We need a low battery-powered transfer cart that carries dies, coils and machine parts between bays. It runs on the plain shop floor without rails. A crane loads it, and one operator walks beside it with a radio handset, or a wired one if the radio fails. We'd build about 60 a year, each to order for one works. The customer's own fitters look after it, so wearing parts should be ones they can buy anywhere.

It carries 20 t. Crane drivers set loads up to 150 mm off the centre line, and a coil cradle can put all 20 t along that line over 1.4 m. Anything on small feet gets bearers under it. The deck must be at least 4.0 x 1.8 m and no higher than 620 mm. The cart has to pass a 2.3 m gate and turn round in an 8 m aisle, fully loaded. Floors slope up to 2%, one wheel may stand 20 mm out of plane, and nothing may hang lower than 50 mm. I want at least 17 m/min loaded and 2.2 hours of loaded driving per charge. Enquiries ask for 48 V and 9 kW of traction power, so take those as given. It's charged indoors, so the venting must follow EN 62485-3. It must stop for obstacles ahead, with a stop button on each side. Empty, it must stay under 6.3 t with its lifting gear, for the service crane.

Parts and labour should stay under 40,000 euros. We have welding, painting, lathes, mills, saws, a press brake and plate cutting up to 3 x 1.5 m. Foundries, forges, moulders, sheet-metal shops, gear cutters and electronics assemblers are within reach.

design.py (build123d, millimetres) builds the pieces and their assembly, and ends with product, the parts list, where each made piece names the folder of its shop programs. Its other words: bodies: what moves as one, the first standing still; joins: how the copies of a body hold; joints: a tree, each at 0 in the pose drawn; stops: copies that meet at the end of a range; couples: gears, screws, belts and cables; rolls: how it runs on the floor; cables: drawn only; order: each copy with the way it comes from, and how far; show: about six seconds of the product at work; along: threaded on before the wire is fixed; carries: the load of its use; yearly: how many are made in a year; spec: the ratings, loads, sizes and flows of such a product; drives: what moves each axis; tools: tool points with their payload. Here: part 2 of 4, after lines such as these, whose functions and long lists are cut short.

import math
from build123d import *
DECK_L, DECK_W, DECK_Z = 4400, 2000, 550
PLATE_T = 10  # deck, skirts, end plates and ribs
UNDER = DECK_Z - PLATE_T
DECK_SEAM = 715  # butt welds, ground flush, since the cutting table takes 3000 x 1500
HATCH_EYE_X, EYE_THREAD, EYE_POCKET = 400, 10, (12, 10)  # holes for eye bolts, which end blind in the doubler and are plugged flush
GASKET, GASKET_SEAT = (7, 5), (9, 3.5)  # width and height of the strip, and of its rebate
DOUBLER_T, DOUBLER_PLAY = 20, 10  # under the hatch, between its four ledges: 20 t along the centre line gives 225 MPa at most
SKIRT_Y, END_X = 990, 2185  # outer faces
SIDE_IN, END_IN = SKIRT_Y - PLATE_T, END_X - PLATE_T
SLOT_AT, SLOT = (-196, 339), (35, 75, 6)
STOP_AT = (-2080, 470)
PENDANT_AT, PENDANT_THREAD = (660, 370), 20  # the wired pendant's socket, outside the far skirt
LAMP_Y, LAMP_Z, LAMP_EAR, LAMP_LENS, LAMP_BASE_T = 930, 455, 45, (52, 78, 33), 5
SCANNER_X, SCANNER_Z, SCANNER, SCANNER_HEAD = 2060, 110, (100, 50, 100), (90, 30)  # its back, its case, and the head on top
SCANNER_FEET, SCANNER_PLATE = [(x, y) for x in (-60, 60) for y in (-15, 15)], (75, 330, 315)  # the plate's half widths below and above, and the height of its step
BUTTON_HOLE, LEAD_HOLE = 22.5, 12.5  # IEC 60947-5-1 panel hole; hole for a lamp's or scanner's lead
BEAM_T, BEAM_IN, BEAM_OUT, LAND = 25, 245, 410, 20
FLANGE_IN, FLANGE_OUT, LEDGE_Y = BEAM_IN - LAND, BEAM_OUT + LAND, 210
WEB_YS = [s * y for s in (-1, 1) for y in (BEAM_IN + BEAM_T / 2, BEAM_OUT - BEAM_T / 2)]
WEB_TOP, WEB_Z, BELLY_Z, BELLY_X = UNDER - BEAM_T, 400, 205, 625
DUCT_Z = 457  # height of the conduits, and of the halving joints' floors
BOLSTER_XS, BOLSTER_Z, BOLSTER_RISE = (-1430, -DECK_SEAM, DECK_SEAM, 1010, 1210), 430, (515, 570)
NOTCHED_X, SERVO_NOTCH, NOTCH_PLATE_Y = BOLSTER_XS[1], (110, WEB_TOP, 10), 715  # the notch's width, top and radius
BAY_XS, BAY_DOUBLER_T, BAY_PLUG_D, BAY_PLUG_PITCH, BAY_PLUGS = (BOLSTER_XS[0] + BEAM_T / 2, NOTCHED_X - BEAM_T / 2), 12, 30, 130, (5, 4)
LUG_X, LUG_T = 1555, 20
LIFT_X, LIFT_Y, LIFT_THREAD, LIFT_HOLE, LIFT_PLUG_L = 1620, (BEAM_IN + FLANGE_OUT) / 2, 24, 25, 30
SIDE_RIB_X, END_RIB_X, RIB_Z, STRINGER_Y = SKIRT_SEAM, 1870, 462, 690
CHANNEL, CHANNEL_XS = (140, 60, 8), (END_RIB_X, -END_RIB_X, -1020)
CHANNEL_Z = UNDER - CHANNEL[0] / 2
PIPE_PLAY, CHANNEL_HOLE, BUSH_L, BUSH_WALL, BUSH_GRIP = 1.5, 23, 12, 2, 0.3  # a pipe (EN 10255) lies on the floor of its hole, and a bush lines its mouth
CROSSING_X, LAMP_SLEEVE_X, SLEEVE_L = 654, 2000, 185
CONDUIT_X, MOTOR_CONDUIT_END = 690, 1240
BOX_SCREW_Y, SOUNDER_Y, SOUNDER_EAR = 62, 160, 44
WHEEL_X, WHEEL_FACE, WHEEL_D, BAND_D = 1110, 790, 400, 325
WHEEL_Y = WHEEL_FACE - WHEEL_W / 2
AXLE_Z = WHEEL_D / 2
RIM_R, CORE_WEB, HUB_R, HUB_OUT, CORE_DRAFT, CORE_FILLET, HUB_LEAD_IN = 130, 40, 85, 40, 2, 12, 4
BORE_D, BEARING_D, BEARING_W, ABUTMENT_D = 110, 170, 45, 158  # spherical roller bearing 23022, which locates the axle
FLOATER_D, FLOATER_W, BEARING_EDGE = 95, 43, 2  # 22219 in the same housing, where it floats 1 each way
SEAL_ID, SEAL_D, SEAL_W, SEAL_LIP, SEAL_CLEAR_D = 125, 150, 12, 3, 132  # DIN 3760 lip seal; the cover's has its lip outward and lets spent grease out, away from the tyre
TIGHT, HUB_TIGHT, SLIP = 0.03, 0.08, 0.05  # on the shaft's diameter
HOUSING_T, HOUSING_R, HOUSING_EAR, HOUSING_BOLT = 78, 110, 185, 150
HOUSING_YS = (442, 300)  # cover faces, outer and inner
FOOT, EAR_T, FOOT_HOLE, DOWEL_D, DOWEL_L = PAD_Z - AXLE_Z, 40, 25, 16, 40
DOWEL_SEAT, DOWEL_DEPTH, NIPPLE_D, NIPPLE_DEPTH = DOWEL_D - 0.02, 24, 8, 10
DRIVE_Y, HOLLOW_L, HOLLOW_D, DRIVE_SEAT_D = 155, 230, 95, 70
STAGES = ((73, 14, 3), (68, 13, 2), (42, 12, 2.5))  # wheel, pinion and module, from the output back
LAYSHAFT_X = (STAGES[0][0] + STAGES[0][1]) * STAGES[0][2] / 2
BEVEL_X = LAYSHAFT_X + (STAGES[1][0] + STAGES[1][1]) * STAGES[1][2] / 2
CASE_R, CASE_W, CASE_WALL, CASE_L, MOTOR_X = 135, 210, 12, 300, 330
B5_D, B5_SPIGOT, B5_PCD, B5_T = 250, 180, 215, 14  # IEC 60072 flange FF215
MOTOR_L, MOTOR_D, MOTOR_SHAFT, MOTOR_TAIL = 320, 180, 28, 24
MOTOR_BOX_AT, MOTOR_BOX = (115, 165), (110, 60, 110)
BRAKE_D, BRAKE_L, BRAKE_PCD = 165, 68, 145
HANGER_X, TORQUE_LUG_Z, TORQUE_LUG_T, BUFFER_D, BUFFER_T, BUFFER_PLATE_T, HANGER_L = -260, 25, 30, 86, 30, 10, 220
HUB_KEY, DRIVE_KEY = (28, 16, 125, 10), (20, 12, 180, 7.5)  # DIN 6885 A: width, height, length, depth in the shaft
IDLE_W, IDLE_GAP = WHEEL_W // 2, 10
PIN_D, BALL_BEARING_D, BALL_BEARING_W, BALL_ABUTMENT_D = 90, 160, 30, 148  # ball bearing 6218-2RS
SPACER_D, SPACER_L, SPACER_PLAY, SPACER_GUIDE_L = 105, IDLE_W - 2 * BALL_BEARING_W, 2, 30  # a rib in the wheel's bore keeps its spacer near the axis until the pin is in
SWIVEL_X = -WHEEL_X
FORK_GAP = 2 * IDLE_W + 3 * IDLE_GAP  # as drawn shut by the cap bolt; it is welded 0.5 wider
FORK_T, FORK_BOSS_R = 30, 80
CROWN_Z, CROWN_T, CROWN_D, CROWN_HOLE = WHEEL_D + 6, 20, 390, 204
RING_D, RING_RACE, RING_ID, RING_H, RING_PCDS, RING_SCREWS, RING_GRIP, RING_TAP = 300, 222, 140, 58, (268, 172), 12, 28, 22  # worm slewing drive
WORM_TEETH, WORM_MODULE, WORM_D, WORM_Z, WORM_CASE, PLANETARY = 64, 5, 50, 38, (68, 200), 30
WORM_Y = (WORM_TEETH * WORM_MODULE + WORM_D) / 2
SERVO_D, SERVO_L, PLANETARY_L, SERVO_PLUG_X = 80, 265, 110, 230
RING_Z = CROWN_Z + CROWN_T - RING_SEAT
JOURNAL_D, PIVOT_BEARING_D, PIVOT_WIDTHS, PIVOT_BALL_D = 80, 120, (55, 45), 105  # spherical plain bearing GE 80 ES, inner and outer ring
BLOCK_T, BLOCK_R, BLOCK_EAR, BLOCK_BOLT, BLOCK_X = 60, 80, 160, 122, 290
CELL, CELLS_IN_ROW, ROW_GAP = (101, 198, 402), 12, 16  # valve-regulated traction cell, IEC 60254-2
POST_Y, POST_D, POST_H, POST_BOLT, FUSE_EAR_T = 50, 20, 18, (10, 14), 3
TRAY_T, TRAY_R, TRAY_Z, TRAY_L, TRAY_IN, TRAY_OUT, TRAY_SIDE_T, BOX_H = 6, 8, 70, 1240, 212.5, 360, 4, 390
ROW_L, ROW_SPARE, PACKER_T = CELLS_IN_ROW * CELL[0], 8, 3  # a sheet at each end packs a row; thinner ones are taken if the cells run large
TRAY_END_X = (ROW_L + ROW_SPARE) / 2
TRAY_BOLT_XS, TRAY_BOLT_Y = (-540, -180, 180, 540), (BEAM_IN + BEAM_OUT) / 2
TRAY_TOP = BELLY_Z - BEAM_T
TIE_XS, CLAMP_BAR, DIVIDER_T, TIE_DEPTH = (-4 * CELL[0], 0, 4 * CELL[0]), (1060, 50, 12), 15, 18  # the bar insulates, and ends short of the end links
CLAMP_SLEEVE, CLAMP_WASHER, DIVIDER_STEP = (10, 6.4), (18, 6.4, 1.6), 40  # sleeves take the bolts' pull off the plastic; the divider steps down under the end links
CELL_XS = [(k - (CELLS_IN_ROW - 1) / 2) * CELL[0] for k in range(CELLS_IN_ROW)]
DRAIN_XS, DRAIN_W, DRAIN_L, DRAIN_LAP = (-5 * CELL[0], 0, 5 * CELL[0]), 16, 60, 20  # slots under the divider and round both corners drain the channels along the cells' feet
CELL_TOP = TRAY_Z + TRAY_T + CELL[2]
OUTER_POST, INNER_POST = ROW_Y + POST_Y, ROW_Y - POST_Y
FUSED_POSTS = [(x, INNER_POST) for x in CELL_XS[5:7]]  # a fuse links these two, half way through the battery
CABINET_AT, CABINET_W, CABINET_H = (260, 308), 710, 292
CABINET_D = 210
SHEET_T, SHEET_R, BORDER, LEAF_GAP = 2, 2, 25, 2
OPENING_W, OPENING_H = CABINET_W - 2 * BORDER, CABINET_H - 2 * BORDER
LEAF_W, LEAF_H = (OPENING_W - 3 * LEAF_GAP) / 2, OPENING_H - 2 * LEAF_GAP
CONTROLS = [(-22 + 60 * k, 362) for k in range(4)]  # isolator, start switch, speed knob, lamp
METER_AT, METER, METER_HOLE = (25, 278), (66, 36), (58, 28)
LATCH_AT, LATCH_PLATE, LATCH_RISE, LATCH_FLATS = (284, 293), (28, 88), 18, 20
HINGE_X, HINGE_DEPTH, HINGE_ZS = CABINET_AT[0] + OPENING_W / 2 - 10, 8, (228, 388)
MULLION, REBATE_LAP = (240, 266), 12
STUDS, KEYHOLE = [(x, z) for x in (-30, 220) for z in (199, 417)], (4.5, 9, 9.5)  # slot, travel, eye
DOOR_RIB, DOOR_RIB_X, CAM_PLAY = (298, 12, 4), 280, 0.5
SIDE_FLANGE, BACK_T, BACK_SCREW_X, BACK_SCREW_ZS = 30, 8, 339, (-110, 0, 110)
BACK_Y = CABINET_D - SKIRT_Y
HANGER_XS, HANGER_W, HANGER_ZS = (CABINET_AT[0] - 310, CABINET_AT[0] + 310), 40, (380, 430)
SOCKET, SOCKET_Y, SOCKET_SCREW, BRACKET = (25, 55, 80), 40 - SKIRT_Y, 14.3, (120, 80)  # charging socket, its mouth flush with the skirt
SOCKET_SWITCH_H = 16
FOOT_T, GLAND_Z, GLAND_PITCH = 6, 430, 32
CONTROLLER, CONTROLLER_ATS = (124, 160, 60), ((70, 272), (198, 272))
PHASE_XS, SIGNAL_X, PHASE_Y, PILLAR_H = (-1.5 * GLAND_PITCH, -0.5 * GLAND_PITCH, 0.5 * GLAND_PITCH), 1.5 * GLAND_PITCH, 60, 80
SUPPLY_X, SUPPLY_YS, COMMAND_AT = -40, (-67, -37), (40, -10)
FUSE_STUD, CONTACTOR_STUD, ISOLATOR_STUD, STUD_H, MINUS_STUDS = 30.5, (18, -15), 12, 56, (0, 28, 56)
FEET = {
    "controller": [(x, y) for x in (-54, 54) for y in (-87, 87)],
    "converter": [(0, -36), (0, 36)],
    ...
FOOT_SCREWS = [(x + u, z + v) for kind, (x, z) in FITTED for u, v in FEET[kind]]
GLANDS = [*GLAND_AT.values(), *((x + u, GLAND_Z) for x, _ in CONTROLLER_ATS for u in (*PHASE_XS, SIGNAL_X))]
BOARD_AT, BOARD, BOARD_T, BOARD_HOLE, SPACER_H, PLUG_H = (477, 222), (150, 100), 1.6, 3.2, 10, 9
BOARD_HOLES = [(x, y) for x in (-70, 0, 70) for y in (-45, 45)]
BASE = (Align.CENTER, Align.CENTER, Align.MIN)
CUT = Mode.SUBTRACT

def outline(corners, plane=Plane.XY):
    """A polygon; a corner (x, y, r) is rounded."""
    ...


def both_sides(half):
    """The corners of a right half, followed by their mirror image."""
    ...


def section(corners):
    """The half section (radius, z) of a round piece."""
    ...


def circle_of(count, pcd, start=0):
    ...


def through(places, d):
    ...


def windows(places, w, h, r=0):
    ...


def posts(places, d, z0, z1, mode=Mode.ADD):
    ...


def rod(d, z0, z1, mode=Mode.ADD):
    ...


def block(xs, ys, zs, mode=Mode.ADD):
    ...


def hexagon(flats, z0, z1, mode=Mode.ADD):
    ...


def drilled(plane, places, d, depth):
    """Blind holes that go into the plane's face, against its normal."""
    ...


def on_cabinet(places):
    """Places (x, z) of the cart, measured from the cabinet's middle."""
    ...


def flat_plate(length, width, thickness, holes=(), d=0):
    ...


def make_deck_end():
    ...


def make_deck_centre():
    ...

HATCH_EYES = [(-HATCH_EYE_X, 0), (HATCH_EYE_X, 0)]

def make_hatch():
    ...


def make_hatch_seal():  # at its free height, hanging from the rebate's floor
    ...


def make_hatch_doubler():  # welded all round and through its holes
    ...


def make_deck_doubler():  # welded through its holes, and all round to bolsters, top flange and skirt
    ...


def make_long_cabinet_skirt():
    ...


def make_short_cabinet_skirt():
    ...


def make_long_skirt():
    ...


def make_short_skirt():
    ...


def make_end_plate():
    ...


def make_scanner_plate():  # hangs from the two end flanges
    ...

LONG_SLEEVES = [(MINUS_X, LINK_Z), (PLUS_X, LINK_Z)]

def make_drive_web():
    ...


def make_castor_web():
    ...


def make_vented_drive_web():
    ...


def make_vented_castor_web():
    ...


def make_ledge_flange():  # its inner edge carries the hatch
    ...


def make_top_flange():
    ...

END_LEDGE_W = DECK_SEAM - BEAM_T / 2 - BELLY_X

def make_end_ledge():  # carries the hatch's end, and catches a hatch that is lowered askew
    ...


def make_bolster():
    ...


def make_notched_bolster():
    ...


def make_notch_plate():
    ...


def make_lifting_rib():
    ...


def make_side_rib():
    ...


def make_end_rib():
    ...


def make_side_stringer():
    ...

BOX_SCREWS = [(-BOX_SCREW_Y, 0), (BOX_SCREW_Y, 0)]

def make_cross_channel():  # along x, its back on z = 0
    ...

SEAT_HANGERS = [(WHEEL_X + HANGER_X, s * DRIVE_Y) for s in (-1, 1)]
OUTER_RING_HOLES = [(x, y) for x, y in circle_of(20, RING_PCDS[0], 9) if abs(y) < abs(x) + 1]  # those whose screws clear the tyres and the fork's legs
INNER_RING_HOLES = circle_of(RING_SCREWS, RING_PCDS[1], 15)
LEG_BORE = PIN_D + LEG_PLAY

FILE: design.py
def make_fork_leg():  # the pin's axis at the origin; the pin comes from +z
    with BuildPart() as leg:
        with BuildSketch():
            Rectangle(2 * FORK_BOSS_R, CROWN_Z - AXLE_Z, align=(Align.CENTER, Align.MIN))
            Circle(FORK_BOSS_R)
        extrude(amount=FORK_T / 2, both=True)
        Hole(LEG_BORE / 2)
        chamfer(leg.edges().filter_by(GeomType.CIRCLE).group_by(Axis.Z)[-1].sort_by(SortBy.RADIUS)[0], 1)
    return leg.part


# ================================================================ battery tray
TRAY_BOLTS = [(x, y) for x in TRAY_BOLT_XS for y in (-TRAY_BOLT_Y, TRAY_BOLT_Y)]
TIES = [(x, 0) for x in TIE_XS]


def make_battery_tray():
    top, outer = TRAY_TOP - TRAY_Z, TRAY_R + TRAY_T
    below = [(TRAY_IN + TRAY_T, 0, outer), (TRAY_IN + TRAY_T, top - TRAY_T, TRAY_R), (TRAY_OUT, top - TRAY_T), (TRAY_OUT, top)]
    above = [(TRAY_IN, top, outer), (TRAY_IN, TRAY_T, TRAY_R)]
    with BuildPart() as tray:
        extrude(outline(both_sides(below + above), Plane.YZ), TRAY_L / 2, both=True)
        through(TRAY_BOLTS, 14)
        windows([(x, 0) for x in DRAIN_XS], DRAIN_W, DRAIN_L, 4)
        with Locations(*[(x, s * (TRAY_IN - TRAY_R)) for x in DRAIN_XS for s in (-1, 1)]):
            Box(DRAIN_W, 2 * DRAIN_LAP, outer + DRAIN_LAP, align=BASE, mode=CUT)
    return tray.part


def make_tray_end():
    with BuildPart() as plate:
        extrude(outline(both_sides([(TRAY_IN, 0, TRAY_R), (TRAY_IN, BOX_H)])), TRAY_T)
    return plate.part


def make_tray_side():  # lapped inside the tray's wall, from above its bend
    with BuildPart() as plate:
        block((-TRAY_END_X, TRAY_END_X), (TRAY_R, BOX_H), (0, TRAY_SIDE_T))
    return plate.part


def make_row_divider():  # its top edge takes the clamp bar's bolts
    with BuildPart() as divider:
        low, shoulder = CELL[2] - DIVIDER_STEP, CLAMP_BAR[0] / 2 - DIVIDER_STEP
        extrude(outline(both_sides([(TRAY_END_X, 0), (TRAY_END_X, low), (shoulder, low, 10), (shoulder, CELL[2])])), DIVIDER_T / 2, both=True)
        drilled(Plane((0, CELL[2], 0), (1, 0, 0), (0, 1, 0)), TIES, 6, TIE_DEPTH)
    return divider.part


def make_packer():
    return flat_plate(CELL[1] - TRAY_R, BOX_H, PACKER_T)


def make_clamp_bar():
    return flat_plate(*CLAMP_BAR, TIES, CLAMP_SLEEVE[0] + 1)


# ================================================================ cabinet: x along the cart, y up, z out of its face
def make_cabinet_shell():
    half, outer = CABINET_H / 2, SHEET_R + SHEET_T
    wall = [(half, 0, outer), (half, -CABINET_D), (half - SHEET_T, -CABINET_D), (half - SHEET_T, -SHEET_T, SHEET_R)]
    with BuildPart() as shell:
        extrude(outline(both_sides(wall), Plane.YZ), CABINET_W / 2, both=True)
        windows([(0, 0)], OPENING_W, OPENING_H, 2)
    return shell.part


SIDE_H, SIDE_NUTS, CLINCH_HOLE = CABINET_H - 2 * SHEET_T, [(BACK_SCREW_X, y) for y in BACK_SCREW_ZS], 8.7


def make_cabinet_side():
    x, back = CABINET_W / 2, -CABINET_D
    angle = [(x, -SHEET_T), (x - SHEET_T, -SHEET_T), (x - SHEET_T, back + SHEET_T, SHEET_R), (x - SIDE_FLANGE, back + SHEET_T), (x - SIDE_FLANGE, back), (x, back, SHEET_R + SHEET_T)]
    with BuildPart() as side:
        extrude(outline(angle, Plane.XZ), SIDE_H / 2, both=True)
        fillet(side.edges().filter_by(Axis.X).group_by(Axis.Z)[-1], SHEET_R)
        through(SIDE_NUTS, CLINCH_HOLE)
    return side.part


def make_rebate():  # carries the fixed leaf and stops the door
    left, right = (x - CABINET_AT[0] for x in MULLION)
    with BuildPart() as rebate:
        block((-OPENING_W / 2 - 15, OPENING_W / 2 - 40), (-OPENING_H / 2 - 15, OPENING_H / 2 + 15), (0, SHEET_T))
        windows([((left - OPENING_W / 2 + REBATE_LAP) / 2, 0)], left + OPENING_W / 2 - REBATE_LAP, OPENING_H - 4 * REBATE_LAP, 6)
        windows([(right + OPENING_W / 2, 0)], OPENING_W, OPENING_H - 2 * REBATE_LAP, 6)
        slot, travel, eye = KEYHOLE
        with BuildSketch(), Locations(*on_cabinet(STUDS)):
            SlotCenterPoint((travel / 2, 0), (0, 0), slot)
            with Locations((travel, 0)):
                Circle(eye / 2)
        extrude(amount=SHEET_T, mode=CUT)
    return rebate.part


def leaf(side):
    with BuildSketch() as sketch, Locations((side * (LEAF_W + LEAF_GAP) / 2, 0)):
        RectangleRounded(LEAF_W, LEAF_H, 2)
    return sketch.sketch


def make_control_panel():
    with BuildPart() as panel:
        extrude(leaf(-1), SHEET_T)
        through(on_cabinet(CONTROLS), BUTTON_HOLE)
        windows(on_cabinet([METER_AT]), *METER_HOLE)
    return panel.part


def make_door():
    with BuildPart() as door:
        extrude(leaf(1), SHEET_T)
        with BuildSketch(), Locations(*on_cabinet([LATCH_AT])):  # the usual cut-out of a quarter-turn lock
            Circle(BUTTON_HOLE / 2)
            Rectangle(LATCH_FLATS + 0.3, BUTTON_HOLE + 1, mode=Mode.INTERSECT)
        extrude(amount=SHEET_T, mode=CUT)
    return door.part


def make_door_rib():  # runs from a hinge toward the lock
    length, depth, thickness = DOOR_RIB
    with BuildPart() as rib:
        extrude(outline([(0, 0), (length, 0), (length, depth, 3), (60, depth), (0, depth / 2, 3)]), thickness / 2, both=True)
    return rib.part


BACK_SCREWS = [(s * x, y) for s in (1, -1) for x, y in SIDE_NUTS]
HANGER_BOLTS = [(x, z) for x in HANGER_XS for z in HANGER_ZS]
SPACERS = [(BOARD_AT[0] + x, BOARD_AT[1] + y) for x, y in BOARD_HOLES]
BACK_TAPS = {3: SPACERS, 5: FOOT_SCREWS, 8: HANGER_BOLTS, 20: GLANDS}


def make_backplate():  # the cabinet's back, and the controllers' heat sink
    with BuildPart() as plate:
        Box(CABINET_W, CABINET_H, BACK_T, align=BASE)
        through(BACK_SCREWS, 6.6)
        for thread, places in BACK_TAPS.items():
            through(on_cabinet(places), thread)
    return plate.part


def make_relay_board():
    with BuildPart() as board:
        with BuildSketch():
            RectangleRounded(*BOARD, 2)
        extrude(amount=BOARD_T)
        through(BOARD_HOLES, BOARD_HOLE)
    return board.part


# ================================================================ bought: fasteners
HEX = {4: (7, 3.2), 6: (10, 5.2), 8: (13, 6.8), 10: (16, 8.4), 12: (18, 10.8), 20: (30, 18), 24: (36, 21.5)}  # flats, a nut's height
BOLT_HEAD = {6: 4, 8: 5.3, 10: 6.4, 12: 7.5, 20: 12.5, 24: 15}
CAP_HEAD = {4: (7, 3), 5: (8.5, 4), 6: (10, 5), 8: (13, 6), 12: (18, 10)}  # diameter, key
PAN_HEAD = {3: (5.6, 2.4), 4: (8, 3.1)}
WASHER_T = {8: 1.6, 12: 2.5, 24: 4}


def hex_bolt(d, length):
    with BuildPart() as bolt:
        hexagon(HEX[d][0], 0, BOLT_HEAD[d])
        rod(d, -length, 0)
    return bolt.part


def cap_screw(d, length):
    with BuildPart() as screw:
        rod(CAP_HEAD[d][0], 0, d)
        rod(d, -length, 0)
        hexagon(CAP_HEAD[d][1], 0.45 * d, d, CUT)
    return screw.part


def pan_screw(d, length):
    head, height = PAN_HEAD[d]
    with BuildPart() as screw:
        revolve(section([(0, -length), (d / 2, -length), (d / 2, 0), (head / 2, 0), (head / 2, height, height / 2), (0, height)]))
        for u, v in ((0.1 * d, 0.45 * d), (0.45 * d, 0.1 * d)):
            block((-u, u), (-v, v), (height / 2, height), CUT)
    return screw.part


def nut(d, flats, height, collar=0):
    with BuildPart() as body:
        hexagon(flats, 0, height)
        if collar:
            rod(0.93 * flats, height, height + collar)
        Hole(d / 2)
    return body.part


def stud(d, length):
    with BuildPart() as body:
        rod(d, -length, 0)
    return body.part


def make_eye_plug():
    with BuildPart() as screw:
        rod(EYE_THREAD, -PLATE_T, 0)
        hexagon(5, -4, 0, CUT)
    return screw.part


def make_lifting_plug():
    with BuildPart() as screw:
        rod(LIFT_THREAD, -LIFT_PLUG_L, 0)
        hexagon(12, -12, 0, CUT)
    return screw.part


def make_dowel():
    with BuildPart() as dowel:
        rod(DOWEL_D, 0, DOWEL_L)
        chamfer(dowel.edges().filter_by(GeomType.CIRCLE), 1.6)
    return dowel.part


def parallel_key(width, height, length, _):
    with BuildPart() as key:
        with BuildSketch(Plane((0, 0, 0), (0, 0, 1), (1, 0, 0))):
            SlotOverall(length, width)
        extrude(amount=height)
    return key.part


def make_clinch_nut():
    with BuildPart() as body:
        rod(11, 0, 4)
        rod(CLINCH_HOLE, -0.9, 0)
        Hole(3)
    return body.part


def make_board_spacer():
    with BuildPart() as spacer:
        hexagon(5.5, 0, SPACER_H)
        rod(3, -BACK_T, 0)
        rod(3, SPACER_H - 7, SPACER_H, CUT)
    return spacer.part


def make_grease_nipple():
    with BuildPart() as nipple:
        revolve(section([(0, -5.5), (NIPPLE_D / 2, -5.5), (NIPPLE_D / 2, 0), (2.4, 0), (2.4, 6), (3.25, 7.5), (2, 10), (0, 10)]))
        hexagon(9, 0, 3)
    return nipple.part


# ================================================================ bought: bearings and seals
RACE_R = 78


def roller_outer(width):
    with BuildPart() as ring:
        rod(BEARING_D, 0, width)
        chamfer(ring.edges().filter_by(GeomType.CIRCLE), BEARING_EDGE)
        with Locations((0, 0, width / 2)):
            Sphere(RACE_R, mode=CUT)
    return ring.part


def roller_inner(bore, width):  # its two rows of rollers are drawn as rings
    rib, edge = bore / 2 + 7.5, math.sqrt(RACE_R ** 2 - (width / 2 - 2.5) ** 2) - 0.2
    half = [(bore / 2, BEARING_EDGE), (bore / 2 + BEARING_EDGE, 0), (rib, 0), (rib, 2.5), (edge, 2.5), (RACE_R - 0.15, width / 2 - 2), (rib + 2, width / 2 - 2)]
    with BuildPart() as ring:
        revolve(section(half + [(r, width - z) for r, z in reversed(half)]))
    return ring.part


def make_pivot_outer():  # about the middle of its ball
    with BuildPart() as ring:
        Cylinder(PIVOT_BEARING_D / 2, PIVOT_WIDTHS[1])
        chamfer(ring.edges().filter_by(GeomType.CIRCLE), 1)
        Sphere(PIVOT_BALL_D / 2 + SLIP, mode=CUT)
    return ring.part


def make_pivot_inner():
    with BuildPart() as ring:
        Sphere(PIVOT_BALL_D / 2)
        Cylinder(PIVOT_BALL_D, PIVOT_WIDTHS[0], mode=Mode.INTERSECT)
        Hole(JOURNAL_D / 2)
        chamfer([e for e in ring.edges().filter_by(GeomType.CIRCLE) if abs(e.radius - JOURNAL_D / 2) < 0.01], 1)
    return ring.part


BALL_PCD, BEARING_BALL, INNER_RING_D = 125, 22, 112


def make_ball_outer():  # with its two seals
    with BuildPart() as ring:
        rod(BALL_BEARING_D, 0, BALL_BEARING_W)
        chamfer(ring.edges().filter_by(GeomType.CIRCLE), 1.5)
        Hole(INNER_RING_D / 2 + 0.1)
        rod(2 * BALL_PCD - INNER_RING_D, 3, BALL_BEARING_W - 3, CUT)
        for z in (0, BALL_BEARING_W - 1):
            rod(BALL_ABUTMENT_D - 4, z, z + 1, CUT)
        with Locations((0, 0, BALL_BEARING_W / 2)):
            Torus(BALL_PCD / 2, BEARING_BALL / 2 + 0.05, mode=CUT)
    return ring.part


def make_ball_inner():  # its balls are drawn as one ring
    with BuildPart() as ring:
        rod(INNER_RING_D, 0, BALL_BEARING_W)
        Hole(PIN_D / 2)
        with Locations((0, 0, BALL_BEARING_W / 2)):
            Torus(BALL_PCD / 2, BEARING_BALL / 2)
    return ring.part


def make_lip_seal():  # its closed face on z = 0, its lip as it lies on the shaft
    inner, outer = SEAL_ID / 2, (SEAL_D + HUB_TIGHT) / 2
    with BuildPart() as seal:
        revolve(section([(inner + 1.5, 0), (outer, 0), (outer, SEAL_W), (outer - 2.5, SEAL_W), (outer - 2.5, 3), (inner + 4, 3), (inner + 4, 10), (inner + 1, 10), (inner, 8), (inner, 7), (inner + 1.5, 4)]))
    return seal.part


# ================================================================ bought: worm slewing drive with its servo; z = 0 is the output face, y points to the worm
BALL_D, BALL_Z, WHEEL_ZS, LID_ZS, SHROUD, WORM_L, WORM_JOURNAL = 20, 24, (28, 48), (49, 54), (348, 8), 120, 30
MESH_GAP, JOURNAL_PLAY = 0.3, 0.2
WORM_AXIS = Plane((0, WORM_Y, WORM_Z), (0, 1, 0), (1, 0, 0))


def make_slewing_outer():  # the worm wheel, drawn at its pitch circle
    with BuildPart() as ring:
        rod(RING_D, 0, WHEEL_ZS[1])
        rod(WORM_TEETH * WORM_MODULE - MESH_GAP, *WHEEL_ZS)
        Hole(RING_RACE / 2 + 0.5)
        with Locations((0, 0, BALL_Z)):
            Torus(RING_RACE / 2, BALL_D / 2 + 0.1, mode=CUT)
        posts(OUTER_RING_HOLES, 12, 0, RING_TAP, CUT)
    return ring.part


def make_slewing_inner():  # with the housing, which takes the servo at either end; its balls are drawn as one ring
    (case_d, case_l), (shroud_d, shroud_z) = WORM_CASE, SHROUD
    with BuildPart() as ring:
        rod(shroud_d, shroud_z, LID_ZS[1])
        with Locations(WORM_AXIS):
            rod(case_d, -case_l / 2, case_l / 2)
            rod(WORM_D + 1, -WORM_L / 2 - 1, WORM_L / 2 + 1, CUT)
            rod(WORM_JOURNAL + JOURNAL_PLAY, -case_l, case_l, CUT)
        with Locations(Plane.XZ):  # the grease nipple of race and worm
            posts([(0, WORM_Z)], NIPPLE_D, -WORM_Y - case_d / 2 - 12, 2 - WORM_Y - case_d / 2)
        rod(RING_D + 1, 0, LID_ZS[0], CUT)
        rod(WORM_TEETH * WORM_MODULE + 4, shroud_z + 4, LID_ZS[0], CUT)
        rod(RING_RACE - 1, 5, RING_H)
        Hole(RING_ID / 2)
        with Locations((0, 0, BALL_Z)):
            Torus(RING_RACE / 2, BALL_D / 2)
        through(INNER_RING_HOLES, 13.5)
        posts(INNER_RING_HOLES, 20, 0, RING_H - RING_GRIP, CUT)
    return ring.part


def make_steering_worm():  # along z, its driven end in the servo; drawn at its pitch circle, without bearings
    with BuildPart() as worm:
        rod(WORM_JOURNAL, -WORM_CASE[1] / 2, WORM_CASE[1] / 2 + 30)
        rod(WORM_D - MESH_GAP, -WORM_L / 2, WORM_L / 2)
    return worm.part


def make_steering_motor():  # planetary stage, motor, encoder and driver in one case; its plug points down
    with BuildPart() as servo:
        with BuildSketch(Plane.XY.offset(PLANETARY_L)):
            RectangleRounded(SERVO_D, SERVO_D, 10)
        extrude(amount=SERVO_L - PLANETARY_L)
        rod(SERVO_D - 4, 0, PLANETARY_L)
        rod(WORM_JOURNAL + JOURNAL_PLAY, 0, 31, CUT)
        with Locations(Plane.XZ):
            posts([(0, SERVO_PLUG_X)], 26, SERVO_D / 2, SERVO_D / 2 + 20)
    return servo.part


# ================================================================ bought: gearmotor; the reducer's z is the axle, its y is up
PITCH = [(wheel * module, pinion * module) for wheel, pinion, module in STAGES]
FINAL_ZS, SECOND_ZS, SHAFT_ZS = (-85, -30), (45, 80), (-100, 100)
LAYSHAFT_D, BEVEL_SHAFT_D, INPUT_D, INPUT_BEARING_D, INPUT_BEARING_ZS = 35, 25, 50, 90, (-44, -14)
B5_HOLES, BRAKE_HOLES = circle_of(4, B5_PCD, 45), circle_of(3, BRAKE_PCD, 30)
INPUT_FACE = Plane((MOTOR_X, 0, 0), (0, 0, -1), (1, 0, 0))


def case_outline(inset):
    r, nose = CASE_R - inset, B5_SPIGOT / 2 + 10 - inset
    return outline([(-r, -r, 100 - inset), (LAYSHAFT_X, -r, 60), (CASE_L - 2 * inset, -nose), (CASE_L - 2 * inset, nose), (LAYSHAFT_X, r, 60), (-r, r, 100 - inset)])


def make_reducer_case():
    with BuildPart() as case:
        extrude(case_outline(0), CASE_W / 2, both=True)
        block((HANGER_X - 40, -100), (TORQUE_LUG_Z, TORQUE_LUG_Z + TORQUE_LUG_T), (-40, 40))
        extrude(outline([(HANGER_X + 50, TORQUE_LUG_Z), (-100, -60), (-100, TORQUE_LUG_Z)]), 10, both=True)
        extrude(case_outline(CASE_WALL), CASE_W / 2 - CASE_WALL, both=True, mode=CUT)
        for side in (-1, 1):  # bearing bosses, and the level plugs
            rod(150, *sorted((side * (CASE_W / 2 - CASE_WALL), side * (CASE_W / 2 + 6))))
            posts([(BEVEL_X, -60)], 22, *sorted((side * (CASE_W / 2 - 1), side * (CASE_W / 2 + 6))))
        rod(HOLLOW_D + JOURNAL_PLAY, -HOLLOW_L, HOLLOW_L, CUT)
        posts([(LAYSHAFT_X, 0)], LAYSHAFT_D + JOURNAL_PLAY, *SHAFT_ZS, CUT)
        posts([(BEVEL_X, 0)], BEVEL_SHAFT_D + JOURNAL_PLAY, *SHAFT_ZS, CUT)
        with Locations(INPUT_FACE):
            rod(B5_SPIGOT, CASE_L - MOTOR_X, 0)
            rod(B5_D, -18, 0)
            rod(B5_SPIGOT, -5, 0, CUT)
            rod(INPUT_D + JOURNAL_PLAY, -60, 0, CUT)
            rod(INPUT_BEARING_D + JOURNAL_PLAY, *INPUT_BEARING_ZS, CUT)
        drilled(INPUT_FACE, B5_HOLES, 12, 18)
        with Locations(Plane.XZ):  # breather and drain plug, and the hanger's hole
            posts([(CASE_L - 50, -60)], 22, -130, -105)
            posts([(CASE_L - 50, -60)], 22, 105, 120)
            posts([(HANGER_X, 0)], 24, -CASE_R, 0, CUT)
    return case.part


def make_reducer_output():  # the reducer's gears are drawn at their pitch circles, and without its bearings
    width, height, _, depth = DRIVE_KEY
    with BuildPart() as shaft:
        rod(HOLLOW_D, -HOLLOW_L / 2, HOLLOW_L / 2)
        rod(PITCH[0][0] - MESH_GAP, *FINAL_ZS)
        Hole(DRIVE_SEAT_D / 2)
        block((-width / 2, width / 2), (0, DRIVE_SEAT_D / 2 + height - depth + 0.4), (-HOLLOW_L, HOLLOW_L), CUT)
    return shaft.part


def make_reducer_layshaft():
    with BuildPart() as shaft:
        rod(LAYSHAFT_D, *SHAFT_ZS)
        rod(PITCH[0][1] - MESH_GAP, *FINAL_ZS)
        rod(PITCH[1][0] - MESH_GAP, *SECOND_ZS)
    return shaft.part


BEVEL_R, PINION_R, BEVEL_FACE = PITCH[2][0] / 2, PITCH[2][1] / 2, 0.7


def make_reducer_bevel():
    with BuildPart() as shaft:
        revolve(section([(0, -28), (BEVEL_R, -28), (BEVEL_R, -PINION_R - MESH_GAP), (BEVEL_R * BEVEL_FACE, -PINION_R * BEVEL_FACE - MESH_GAP), (0, -PINION_R * BEVEL_FACE - MESH_GAP)]))
        rod(BEVEL_SHAFT_D, *SHAFT_ZS)
        rod(PITCH[1][1] - MESH_GAP, *SECOND_ZS)
    return shaft.part


def make_reducer_input():  # in the motor's frame: z along it, from its flange
    heel = BEVEL_X - MOTOR_X + BEVEL_R
    with BuildPart() as pinion:
        toe = heel - BEVEL_R * (1 - BEVEL_FACE)
        revolve(section([(0, toe), (PINION_R * BEVEL_FACE, toe), (PINION_R, heel), (PINION_R, heel + 2), (INPUT_D / 2, heel + 2), (INPUT_D / 2, -6), (0, -6)]))
        rod(INPUT_BEARING_D, *INPUT_BEARING_ZS)
        rod(MOTOR_SHAFT, -60, 0, CUT)
        block((-4, 4), (0, MOTOR_SHAFT / 2 + 3.3), (-58, 0), CUT)
    return pinion.part


ROTOR_D, ROTOR_ZS, ROTOR_SHAFT = 110, (70, 250), 35


def make_motor_stator():
    with BuildPart() as motor:
        rod(MOTOR_D, 0, MOTOR_L)
        rod(B5_D, 0, B5_T)
        rod(B5_SPIGOT - SLIP, -4, 0)
        for angle in (a for a in range(0, 360, 15) if a % 90 in (0, 15, 75) and not 60 < a < 120):  # cooling fins, clear of the bolts
            with Locations(Rot(0, 0, angle)):
                block((MOTOR_D / 2 - 2, MOTOR_D / 2 + 10), (-2, 2), (40, MOTOR_L - 30))
        with Locations((0, *MOTOR_BOX_AT)):
            Box(*MOTOR_BOX)
        rod(ROTOR_D + 1.5, 30, MOTOR_L - 30, CUT)
        rod(MOTOR_D - 24, 30, ROTOR_ZS[0] - 10, CUT)
        rod(MOTOR_D - 24, ROTOR_ZS[1] + 10, MOTOR_L - 30, CUT)
        rod(ROTOR_SHAFT + JOURNAL_PLAY, -4, MOTOR_L, CUT)
        through(B5_HOLES, 14.5)
        posts(BRAKE_HOLES, 8, MOTOR_L - 16, MOTOR_L, CUT)
    return motor.part


def make_motor_rotor():  # with its keys, and the magnet ring of the Hall sensors
    with BuildPart() as rotor:
        rod(MOTOR_SHAFT, -58, 0)
        rod(ROTOR_SHAFT, -4, MOTOR_L)
        rod(ROTOR_D, *ROTOR_ZS)
        rod(70, MOTOR_L - 42, MOTOR_L - 34)
        rod(MOTOR_TAIL, MOTOR_L, MOTOR_L + 30)
        block((-4, 4), (0, MOTOR_SHAFT / 2 + 3), (-54, -10))
        block((-4, 4), (0, MOTOR_TAIL / 2 + 3), (MOTOR_L + 3, MOTOR_L + 28))
    return rotor.part


def make_brake_body():  # flange, armature and magnet, with the hand release
    with BuildPart() as brake:
        rod(BRAKE_D, 0, BRAKE_L)
        rod(120, 6, 18.3, CUT)
        Hole(26)
        block((-BRAKE_D / 2 - 8, BRAKE_D / 2 + 8), (-8, BRAKE_D / 2 + 14), (30, 40))
        with Locations(Plane.XZ):
            posts([(0, 35)], 10, -150, -BRAKE_D / 2)
        Hole(26)
        through(BRAKE_HOLES, 9)
    return brake.part


def make_brake_disc():
    with BuildPart() as disc:
        rod(115, 6.15, 18.15)
        rod(48, 0.5, 28)
        Hole(MOTOR_TAIL / 2)
        block((-4, 4), (0, MOTOR_TAIL / 2 + 3.3), (0, 30), CUT)
    return disc.part


# ================================================================ bought: battery and switchgear
CELL_POSTS = [(0, -POST_Y), (0, POST_Y)]

def make_cell():  # its posts are drawn with the insulated eyes of their links
    with BuildPart() as cell:
        Box(*CELL, align=BASE)
        chamfer(cell.edges().filter_by(Axis.X).group_by(Axis.Z)[0], 6)
        posts(CELL_POSTS, POST_D, CELL[2], CELL[2] + POST_H)
        posts(CELL_POSTS, POST_BOLT[0], CELL[2], CELL[2] + POST_H, CUT)
        rod(30, CELL[2], CELL[2] + 8)
    return cell.part


def make_post_bolt():
    with BuildPart() as bolt:
        rod(POST_D + 2, 0, 2)
        hexagon(17, 2, 7)
        rod(POST_BOLT[0], -POST_BOLT[1], 0)
    return bolt.part


def make_battery_fuse():  # its ears lie on z = 0
    with BuildPart() as fuse:
        with BuildSketch():
            SlotCenterToCenter(CELL[0], POST_D + 4)
        extrude(amount=FUSE_EAR_T)
        Box(56, 30, 22)
        through([(-CELL[0] / 2, 0), (CELL[0] / 2, 0)], POST_BOLT[0] + 0.5)
    return fuse.part


def footed(feet, width, height, depth):
    """The case of a unit, on a foot that reaches its screws."""
    wide, high = (max(abs(p[k]) for p in feet) + 7 for k in (0, 1))
    block((-wide, wide), (-high, high), (0, FOOT_T))
    block((-width / 2, width / 2), (-height / 2, height / 2), (0, depth))
    through(feet, 5.5)


def make_controller():
    with BuildPart() as unit:
        footed(FEET["controller"], *CONTROLLER)
        posts([(x, PHASE_Y) for x in PHASE_XS] + [(SUPPLY_X, y) for y in SUPPLY_YS], 16, CONTROLLER[2], PILLAR_H)
        with Locations((SIGNAL_X, PHASE_Y, CONTROLLER[2]), (*COMMAND_AT, CONTROLLER[2])):
            Box(22, 16, PILLAR_H - CONTROLLER[2], align=BASE)
    return unit.part


CONVERTER, RECEIVER, CONTACTOR, JUNCTION_BOX = (74, 58, 36), (56, 84, 38), (66, 70, 62), (110, 80, 50)
MASTER, FUSE_BLOCK, LOGIC, SAFETY = (70, 60, 60), (80, 36, 60), (76, 48, 60), (22.5, 99, 100)
# Single-tier push-in terminals, which take their wires from the door's side: count, pitch, size across the rail, and height
SIGNAL_BLOCKS, POWER_BLOCKS, END_STOP, END_COVER = (20, 3.5, 45, 32), (4, 8.2, 58, 44), (5, 45, 35), 2.2
STRIP_L = SIGNAL_BLOCKS[0] * SIGNAL_BLOCKS[1] + POWER_BLOCKS[0] * POWER_BLOCKS[1] + 2 * (END_STOP[0] + END_COVER)
POWER_START = END_STOP[0] - STRIP_L / 2
SIGNAL_START = POWER_START + POWER_BLOCKS[0] * POWER_BLOCKS[1] + END_COVER


def make_converter():
    with BuildPart() as unit:
        footed(FEET["converter"], *CONVERTER)
        for x in range(-30, 31, 10):
            block((x - 2, x + 2), (-12, 12), (CONVERTER[2] - 8, CONVERTER[2]), CUT)
    return unit.part


def make_receiver():
    with BuildPart() as unit:
        footed(FEET["receiver"], *RECEIVER)
        fillet(unit.edges().group_by(Axis.Z)[-1], 4)
    return unit.part


def make_fuse():
    with BuildPart() as unit:
        footed(FEET["fuse"], 32, 104, 26)
        posts([(0, -FUSE_STUD), (0, FUSE_STUD)], 16, 26, STUD_H)
        block((-11, 11), (-FUSE_STUD, FUSE_STUD), (30, 40))
    return unit.part


def make_master_switch():  # its terminals are shrouded; its handle is drawn fixed, closed
    with BuildPart() as unit:
        footed(FEET["master"], *MASTER)
        rod(44, MASTER[2], MASTER[2] + 6)
        block((-6, 6), (-26, 26), (MASTER[2] + 6, MASTER[2] + 24))
    return unit.part


def make_fuse_block():
    with BuildPart() as unit:
        footed(FEET["block"], *FUSE_BLOCK)
        for x in (-20, 0, 20):
            block((x - 0.5, x + 0.5), (-FUSE_BLOCK[1], FUSE_BLOCK[1]), (FUSE_BLOCK[2] - 10, FUSE_BLOCK[2]), CUT)
    return unit.part


def make_motion_controller():
    with BuildPart() as unit:
        footed(FEET["logic"], *LOGIC)
    return unit.part


def make_safety_relay():
    with BuildPart() as unit:
        footed(FEET["safety"], *SAFETY)
        chamfer(unit.edges().filter_by(Axis.X).group_by(Axis.Z)[-1], 8)
    return unit.part


CONTACTOR_STUDS = [(s * CONTACTOR_STUD[0], CONTACTOR_STUD[1]) for s in (-1, 1)]


def make_contactor():
    with BuildPart() as unit:
        footed(FEET["contactor"], *CONTACTOR)
        posts(CONTACTOR_STUDS, 16, CONTACTOR[2], PILLAR_H)
    return unit.part


def make_terminal_strip():  # on a 35 mm rail, EN 60715
    with BuildPart() as unit:
        Box(2 * (FEET["strip"][1][0] + 7), 35, FOOT_T, align=BASE)
        through(FEET["strip"], 5.5)
        with GridLocations(STRIP_L - END_STOP[0], 0, 2, 1):
            Box(*END_STOP, align=BASE)
        for start, (count, pitch, across, high) in ((SIGNAL_START, SIGNAL_BLOCKS), (POWER_START, POWER_BLOCKS)):
            block((start, start + count * pitch + END_COVER), (-across / 2, across / 2), (0, high))
            with Locations(*[(start + pitch * (k + 1), 0, high) for k in range(count)]):
                Box(0.4, across, 6, mode=CUT)
    return unit.part


def make_minus_post():  # three studs on one copper bar
    with BuildPart() as unit:
        block((-15, MINUS_STUDS[-1] + 15), (-15, 15), (0, 30))
        for x, y in FEET["post"]:
            block((x - 7, x + 7), (0, y + math.copysign(7, y)), (0, FOOT_T))
        through(FEET["post"], 5.5)
        posts([(x, 0) for x in MINUS_STUDS], 16, 30, STUD_H)
    return unit.part


def pipe_bush(size):  # its collar lies on the pipe's end, z = 0
    bore = size[0] - 2 * size[1]
    with BuildPart() as bush:
        revolve(section([(bore / 2 - BUSH_WALL, -BUSH_L), (bore / 2 - 0.5, -BUSH_L), (bore / 2 + BUSH_GRIP, 2 - BUSH_L), (bore / 2 + BUSH_GRIP, 0), (size[0] / 2, 0), (size[0] / 2, 3), (bore / 2 - BUSH_WALL, 3, 2)]))
    return bush.part


def make_gland():
    with BuildPart() as gland:
        hexagon(24, 0, 5)
        revolve(section([(0, -9), (10, -9), (10, 5), (11.5, 7), (11.5, 24, 4), (0, 24)]))
        Hole(6.75)
    return gland.part


def make_antenna():
    with BuildPart() as antenna:
        revolve(section([(0, -PLATE_T), (6, -PLATE_T), (6, 0), (35, 0), (32, 22, 12), (0, 22)]))
    return antenna.part


PENDANT_NECK, PENDANT_COLLAR, PENDANT_L = 23, 5, 18  # circular connector M23


def make_pendant_socket():
    with BuildPart() as socket:
        rod(PENDANT_THREAD, -PLATE_T, 0)
        hexagon(25, 0, PENDANT_COLLAR)
        rod(PENDANT_NECK, PENDANT_COLLAR, PENDANT_L)
        rod(PENDANT_NECK - 4, PENDANT_L - 8, PENDANT_L, CUT)
    return socket.part


def make_radio_plug():  # stays in the pendant's socket while the radio is used
    with BuildPart() as cap:
        revolve(section([(0, 0), (PENDANT_NECK / 2, 0), (PENDANT_NECK / 2, -10), (13.5, -10), (13.5, 12, 3), (0, 12)]))
    return cap.part


def make_junction_box():
    with BuildPart() as box:
        footed(BOX_SCREWS, *JUNCTION_BOX)
        fillet(box.edges().group_by(Axis.Z)[-1], 4)
    return box.part


SOUNDER_D = 70


def make_sounder():
    with BuildPart() as sounder:
        footed([(0, -SOUNDER_EAR), (0, SOUNDER_EAR)], 20, 20, 20)
        revolve(section([(0, 0), (SOUNDER_D / 2, 0), (SOUNDER_D / 2, 45), (30, 45), (10, 25), (0, 25)]))
    return sounder.part


def make_charging_socket():  # its mouth looks along -x; the plug works the switch on its top
    thick, high, long = SOCKET
    with BuildPart() as socket:
        Box(long, high, thick, align=BASE)
        block((-long / 2, -15), (3 - high / 2, high / 2 - 3), (3, thick - 3), CUT)
        chamfer(socket.faces().sort_by(Axis.X)[0].inner_wires()[0].edges(), 2)
        block((15 - long / 2, long / 2), (high / 2, high / 2 + SOCKET_SWITCH_H), (2, thick - 2))
        through([(0, -SOCKET_SCREW), (0, SOCKET_SCREW)], 6.6)
    return socket.part


# ================================================================ bought: what shows outside; z = 0 is the face that it sits on
BARREL_D, BARREL_L, BEZEL_D, BEZEL_H = 22, 46, 30, 7


def make_button_body():  # a chromed bezel on a threaded barrel
    with BuildPart() as body:
        revolve(section([(0, -BARREL_L), (9, -BARREL_L), (9, -24), (BARREL_D / 2, -24), (BARREL_D / 2, 0), (BEZEL_D / 2, 0), (BEZEL_D / 2, BEZEL_H, 2), (0, BEZEL_H)]))
    return body.part


def mushroom(d, z, neck=20):
    with BuildPart() as head:
        revolve(section([(0, z), (neck / 2, z), (neck / 2, z + 5), (d / 2, z + 6), (d / 2, z + 13, 5), (0, z + 15)]))
    return head.part


def make_selector_knob():
    with BuildPart() as knob:
        rod(24, BEZEL_H, BEZEL_H + 5)
        block((-4, 4), (-12, 12), (BEZEL_H + 5, BEZEL_H + 15))
        fillet(knob.edges().group_by(Axis.Z)[-1], 2)
    return knob.part


def make_speed_knob():
    with BuildPart() as knob:
        revolve(section([(0, -BARREL_L), (9, -BARREL_L), (9, -24), (BARREL_D / 2, -24), (BARREL_D / 2, 0), (17, 0), (17, 5), (13, 8), (12, 22, 3), (0, 22)]))
    return knob.part


def make_pilot_lamp():
    with BuildPart() as lamp:
        revolve(section([(0, -BARREL_L), (9, -BARREL_L), (9, -24), (BARREL_D / 2, -24), (BARREL_D / 2, 0), (13, 0), (13, 4), (10, 4), (10, 12, 5), (0, 12)]))
    return lamp.part


ISOLATOR, ISOLATOR_STUD_L, COLLAR_H, ISOLATOR_TRAVEL, KNOB_NECK = (52, 52, 68), 20, 7, 4, 15


def make_isolator():
    back = -SHEET_T - ISOLATOR[2]
    with BuildPart() as body:
        block((-ISOLATOR[0] / 2, ISOLATOR[0] / 2), (-ISOLATOR[1] / 2, ISOLATOR[1] / 2), (back, -SHEET_T))
        rod(BARREL_D, -SHEET_T, COLLAR_H)
        posts([(-ISOLATOR_STUD, 0), (ISOLATOR_STUD, 0)], 12, back - ISOLATOR_STUD_L, back)
        rod(KNOB_NECK + 0.5, COLLAR_H - ISOLATOR_TRAVEL - 1, COLLAR_H, CUT)
        rod(8.1, -40, COLLAR_H, CUT)
        block((-18.2, 18.2), (-6.2, 6.2), (-44 - ISOLATOR_TRAVEL, -40), CUT)
    return body.part


def make_isolator_plunger():  # with the bridge that closes the two studs
    with BuildPart() as plunger:
        rod(8, -40, COLLAR_H + 8)
        block((-18, 18), (-6, 6), (-44, -40))
    return plunger.part


def make_isolator_knob():
    with BuildPart() as knob:
        add(mushroom(40, COLLAR_H, KNOB_NECK))
        rod(8, COLLAR_H, COLLAR_H + 10, CUT)
    return knob.part


def make_meter():  # two barbs snap behind the panel
    (w, h), depth = METER_HOLE, 30
    with BuildPart() as meter:
        Box(*METER, 3, align=BASE)
        block((0.2 - w / 2, w / 2 - 0.2), (0.2 - h / 2, h / 2 - 0.2), (-depth, 0))
        block((4 - w / 2, w / 2 - 4), (3 - h / 2, h / 2 - 3), (2, 3), CUT)
        for side in (-1, 1):
            extrude(outline([(side * (w / 2 - 0.2), -SHEET_T), (side * (w / 2 + 0.5), -SHEET_T), (side * (w / 2 - 0.2), -10)], Plane.XZ), 5, both=True)
    return meter.part


def make_meter_glass():
    with BuildPart() as glass:
        block((4 - METER_HOLE[0] / 2, METER_HOLE[0] / 2 - 4), (3 - METER_HOLE[1] / 2, METER_HOLE[1] / 2 - 3), (2, 3))
    return glass.part


LOCK_L, PLUG_D = 18, 14


def make_latch_body():
    with BuildPart() as body:
        with BuildSketch(), Locations((0, LATCH_RISE)):
            SlotOverall(LATCH_PLATE[1], LATCH_PLATE[0], rotation=90)
        extrude(amount=5)
        chamfer(body.edges().group_by(Axis.Z)[-1], 2)
        with BuildSketch():
            Circle(BARREL_D / 2)
            Rectangle(LATCH_FLATS, BARREL_D + 1, mode=Mode.INTERSECT)
        extrude(amount=-LOCK_L)
        Hole(PLUG_D / 2 + 0.05)
    return body.part


def make_latch_plug():
    with BuildPart() as plug:
        rod(PLUG_D, -LOCK_L, 5)
        block((-4, 4), (-4, 4), (-LOCK_L - 3, -LOCK_L))  # the cam's square
        block((-1, 1), (-4, 4), (-4, 5), CUT)
        rod(5, -LOCK_L - 3, -LOCK_L + 9, CUT)
    return plug.part


def make_latch_cam():
    z, face = -LOCK_L - 0.2, -2 * SHEET_T - CAM_PLAY
    with BuildPart() as cam:
        extrude(outline([(9, z), (-19, z), (-19, face), (-36, face), (-36, face - 3), (-22, face - 3), (-22, z - 3), (9, z - 3)], Plane.XZ), 8, both=True)
        windows([(0, 0)], 8.1, 8.1)
    return cam.part


KNUCKLE_D, KNUCKLE_L, CHEEK, HINGE_LEAF_L, DOOR_OPENS = 9, 14, 7, 60, 100


def make_hinge_arm():  # z is the pin, x runs to the cabinet's side and y inward
    face = SHEET_T - HINGE_DEPTH
    with BuildPart() as arm:
        extrude(outline([(-4, 0), (3, 0), (3, 14), (14, 14), (14, face), (28, face), (28, face + 4), (20, face + 4), (20, 20), (-4, 20)]), KNUCKLE_L / 2, both=True)
        rod(KNUCKLE_D, -KNUCKLE_L / 2, KNUCKLE_L / 2)
        Hole(2.55)
    return arm.part


def make_hinge_leaf():
    face, gap = SHEET_T - HINGE_DEPTH, KNUCKLE_L / 2 + 0.1
    with BuildPart() as fork:
        block((-HINGE_LEAF_L, 7.5), (face, 4), (-gap - CHEEK, gap + CHEEK))
        block((-HINGE_LEAF_L, 8), (face + 3, 4), (-gap, gap), CUT)
        block((-8, 4.5), (face, 4), (-gap, gap), CUT)
        with Locations(Rot(0, 0, -DOOR_OPENS)):  # the stop that meets the arm's neck
            block((-4, 3.01), (0, 9), (-gap, gap), CUT)
        rod(5, -gap, gap)
    return fork.part


def make_lamp_base():
    wide, high = LAMP_LENS[0] / 2 + 3, LAMP_EAR + 16
    with BuildPart() as base:
        extrude(outline([(0, -high, 10), (wide, -25, 25), (wide, 25, 25), (0, high, 10), (-wide, 25, 25), (-wide, -25, 25)]), LAMP_BASE_T)
        rod(LEAD_HOLE - 0.5, -PLATE_T - 4, 0)
        through([(0, -LAMP_EAR), (0, LAMP_EAR)], 4.5)
    return base.part


def make_lamp_lens():
    wide, high, deep = LAMP_LENS
    with BuildPart() as lens:
        for z, less_wide, less_high in ((LAMP_BASE_T, 0, 0), (deep - 13, 3, 4), (deep, 18, 30)):
            with BuildSketch(Plane.XY.offset(z)):
                RectangleRounded(wide - less_wide, high - less_high, (wide - less_wide) / 2 - 3)
        loft(ruled=True)
    return lens.part


def make_scanner():  # its round head stands on its case; its plug reaches back through the plate
    wide, high, deep = SCANNER
    with BuildPart() as scanner:
        footed(SCANNER_FEET, wide, high, deep)
        with Locations(Plane.XZ):
            posts([(0, deep / 2)], SCANNER_HEAD[0], -high / 2 - SCANNER_HEAD[1], -high / 2)
        rod(LEAD_HOLE - 0.5, -PLATE_T - 4, 0)
    return scanner.part


# ================================================================ places
def facing(origin, x, z):
    return Location(Plane(origin, x, z))


def lengthwise(x=0, y=0, z=0):
    """The piece's x along the cart, its y up, its z toward the cabinet's side."""
    return facing((x, y, z), (1, 0, 0), (0, -1, 0))


def crosswise(x=0, y=0, z=0):
    """The piece's x across the cart, its y up, its z toward the driven end."""
    return facing((x, y, z), (0, 1, 0), (1, 0, 0))


def on_face(at=CABINET_AT, depth=0):
    return lengthwise(at[0], depth - SKIRT_Y, at[1])


def on_back(at, height=0):
    return lengthwise(at[0], BACK_Y - height, at[1])


def up(z):
    return Pos(0, 0, z)


FLIP, TURNS, SIDES = Rot(180, 0, 0), (Rot(0, 0, 0), Rot(0, 0, 180)), (-1, 1)
QUARTER = Rot(0, 0, 90)  # brings a keyway to the top
AXLES = [Pos(WHEEL_X, 0, AXLE_Z) * turn * lengthwise() for turn in TURNS]  # z outboard, from the centre line
HOUSINGS = [axle * up(y) for axle in AXLES for y in HOUSING_YS]
REDUCERS = [lengthwise(WHEEL_X, s * DRIVE_Y, AXLE_Z) for s in SIDES]
MOTORS = [crosswise(WHEEL_X + MOTOR_X, s * DRIVE_Y, AXLE_Z) for s in SIDES]
WHEELS = [axle * up(WHEEL_Y) for axle in AXLES]
CASTORS = [Pos(SWIVEL_X, s * WHEEL_Y, AXLE_Z) * turn * lengthwise() for s, turn in zip(SIDES, TURNS)]  # z outboard, from between the twin wheels
TWINS = (("outer", (IDLE_W + IDLE_GAP) / 2), ("inner", -(IDLE_W + IDLE_GAP) / 2))
IDLERS = [castor * up(z) for castor in CASTORS for _, z in TWINS]
IDLE_SEATS = [wheel * flip * up(SPACER_L / 2) for wheel in IDLERS for flip in (Location(), FLIP)]
SWIVELS = [Pos(SWIVEL_X, s * WHEEL_Y, 0) * turn for s, turn in zip(SIDES, TURNS[::-1])]  # y outboard
WORMS = [crosswise(SWIVEL_X, s * (WHEEL_Y + WORM_Y), RING_Z + WORM_Z) for s in SIDES]
PIVOTS = [Pos(SWIVEL_X, 0, AXLE_Z) * turn * crosswise(BLOCK_X) for turn in TURNS]
FOOTS = [(place, HOUSING_T, HOUSING_BOLT, HOUSING_R) for place in HOUSINGS] + [(place, BLOCK_T, BLOCK_BOLT, BLOCK_R) for place in PIVOTS]
UNDER_EARS = [place * facing((x, FOOT - EAR_T, t / 2), (1, 0, 0), (0, -1, 0)) for place, t, bolt, _ in FOOTS for x in (-bolt, bolt)]
HANGERS = [Pos(x, y, AXLE_Z + TORQUE_LUG_Z) for x, y in SEAT_HANGERS]
CAPS = [*(axle * up(WHEEL_Y + HUB_OUT) for axle in AXLES), *(axle * up(DRIVE_Y - HOLLOW_L / 2) * FLIP for axle in AXLES), *(wheel * FLIP * up(FORK_GAP / 2 + FORK_T) for wheel in CASTORS)]
END_FACES = [turn * crosswise(END_X) for turn in TURNS]
SCANNER_BACKS = [turn * crosswise(SCANNER_X) for turn in TURNS]
CHANNEL_BACKS = [turn * crosswise(END_RIB_X, 0, CHANNEL_Z) for turn in TURNS]
LAMPS = [face * Pos(y, LAMP_Z) for face in END_FACES for y in (-LAMP_Y, LAMP_Y)]
STOPS = [turn * on_face(STOP_AT) for turn in TURNS]
HINGES = [Pos(HINGE_X, HINGE_DEPTH - SKIRT_Y, z) for z in HINGE_ZS]
SOCKET_FACE = crosswise(SLOT_AT[0] - SOCKET[0] / 2)
BEAM_MIDDLE, END_MIDDLE = (BEAM_IN + BEAM_OUT) / 2, (BELLY_X + END_IN) / 2
SLEEVE_Y = SLEEVE_L / 2 - BEAM_MIDDLE
WIDE_SLEEVES = [*(lengthwise(e * CROSSING_X, SLEEVE_Y, DUCT_Z) for e in (1, -1)), TURNS[1] * lengthwise(CROSSING_X, SLEEVE_Y, DUCT_Z)]
NARROW_SLEEVES = [*(Pos(e * LAMP_SLEEVE_X, 0) * turn * lengthwise(0, SLEEVE_Y, DUCT_Z) for e in (1, -1) for turn in TURNS), *(lengthwise(x, SLEEVE_Y, z) for x, z in LONG_SLEEVES)]
MOTOR_CONDUITS = [crosswise(CONDUIT_X, s * DRIVE_Y, DUCT_Z) for s in SIDES]
SIGNAL_CONDUITS = [turn * crosswise(CONDUIT_X, 0, DUCT_Z) for turn in TURNS]
TRAY_FLOOR, POST_TOP = TRAY_Z + TRAY_T, CELL_TOP + POST_H
POST_TOPS = [Pos(x, y, POST_TOP + FUSE_EAR_T * ((x, y) in FUSED_POSTS)) for x in CELL_XS for y in (-OUTER_POST, -INNER_POST, INNER_POST, OUTER_POST)]


def at_each(places, *pieces):
    return [place * piece for piece in pieces for place in places]


def mouths(pipes, length):
    return [place * end for place in pipes for end in (FLIP, up(length))]


def spread(frames, points, z=0):
    return [frame * Pos(x, y, z) for frame in frames for x, y in points]


if __name__ == "__main__":
    assembly = Compound(children=[
        up(UNDER) * make_deck_centre(),  # Deck centre-1
        *at_each([turn * Pos((DECK_L / 2 + DECK_SEAM) / 2, 0, UNDER) for turn in TURNS], make_deck_end()),  # Deck end
        up(UNDER) * make_hatch(),  # Hatch-1
        up(UNDER - DOUBLER_T) * make_hatch_doubler(),  # Hatch doubler-1
        up(UNDER + GASKET_SEAT[1]) * make_hatch_seal(),  # Hatch seal-1
        *at_each(spread([up(DECK_Z)], HATCH_EYES), make_eye_plug()),  # Eye plug
        *at_each([Pos(e * LIFT_X, s * LIFT_Y, DECK_Z) for e in (1, -1) for s in SIDES], make_lifting_plug()),  # Lifting plug
        *at_each([Pos(sum(BAY_XS) / 2, s * (FLANGE_OUT + SIDE_IN) / 2, UNDER - BAY_DOUBLER_T) for s in SIDES], make_deck_doubler()),  # Deck doubler
        lengthwise(0, -SIDE_IN) * make_long_cabinet_skirt(),  # Long cabinet skirt-1
        lengthwise(0, -SIDE_IN) * make_short_cabinet_skirt(),  # Short cabinet skirt-1
        TURNS[1] * lengthwise(0, -SIDE_IN) * make_long_skirt(),  # Long skirt-1
        TURNS[1] * lengthwise(0, -SIDE_IN) * make_short_skirt(),  # Short skirt-1
        *at_each([face * up(-PLATE_T) for face in END_FACES], make_end_plate()),  # End plate
        *at_each([back * up(-PLATE_T) for back in SCANNER_BACKS], make_scanner_plate()),  # Scanner plate
        *at_each([Pos(0, s * (LEDGE_Y + FLANGE_OUT) / 2, WEB_TOP) for s in SIDES], make_ledge_flange()),  # Ledge flange
        *at_each([Pos(0, s * (BEAM_IN + FLANGE_OUT) / 2, WEB_TOP) * turn * Pos(END_MIDDLE, 0) for turn in TURNS for s in SIDES], make_top_flange()),  # Top flange
        *at_each([turn * Pos(BELLY_X + END_LEDGE_W / 2, 0, WEB_TOP) for turn in TURNS], make_end_ledge()),  # End ledge
        *at_each([crosswise(x) for x in BOLSTER_XS if x != NOTCHED_X], make_bolster()),  # Bolster
        crosswise(NOTCHED_X) * make_notched_bolster(),  # Notched bolster-1
        *at_each([crosswise(NOTCHED_X + BEAM_T / 2, s * (NOTCH_PLATE_Y + SIDE_IN) / 2, (BOLSTER_Z + UNDER) / 2) for s in SIDES], make_notch_plate()),  # Notch plate
        *at_each([turn * crosswise(LUG_X) for turn in TURNS], make_lifting_rib()),  # Lifting rib
        *at_each([lengthwise(0, y) for y in WEB_YS[:2]], make_drive_web()),  # Drive web
        *at_each([lengthwise(0, y) for y in WEB_YS[2:]], make_vented_drive_web()),  # Vented drive web
        *at_each([TURNS[1] * lengthwise(0, -y) for y in WEB_YS[:2]], make_castor_web()),  # Castor web
        *at_each([TURNS[1] * lengthwise(0, -y) for y in WEB_YS[2:]], make_vented_castor_web()),  # Vented castor web
        *at_each([*(back * FLIP for back in CHANNEL_BACKS), crosswise(CHANNEL_XS[2], 0, CHANNEL_Z) * FLIP], make_cross_channel()),  # Cross channel
        *at_each([Pos(e * SIDE_RIB_X, 0) * turn * crosswise() for e in (1, -1) for turn in TURNS[::-1]], make_side_rib()),  # Side rib
        *at_each([Pos(e * END_RIB_X, 0) * turn * crosswise() for e in (1, -1) for turn in TURNS[::-1]], make_end_rib()),  # End rib
        lengthwise(0, -STRINGER_Y) * make_side_stringer(),  # Side stringer-1
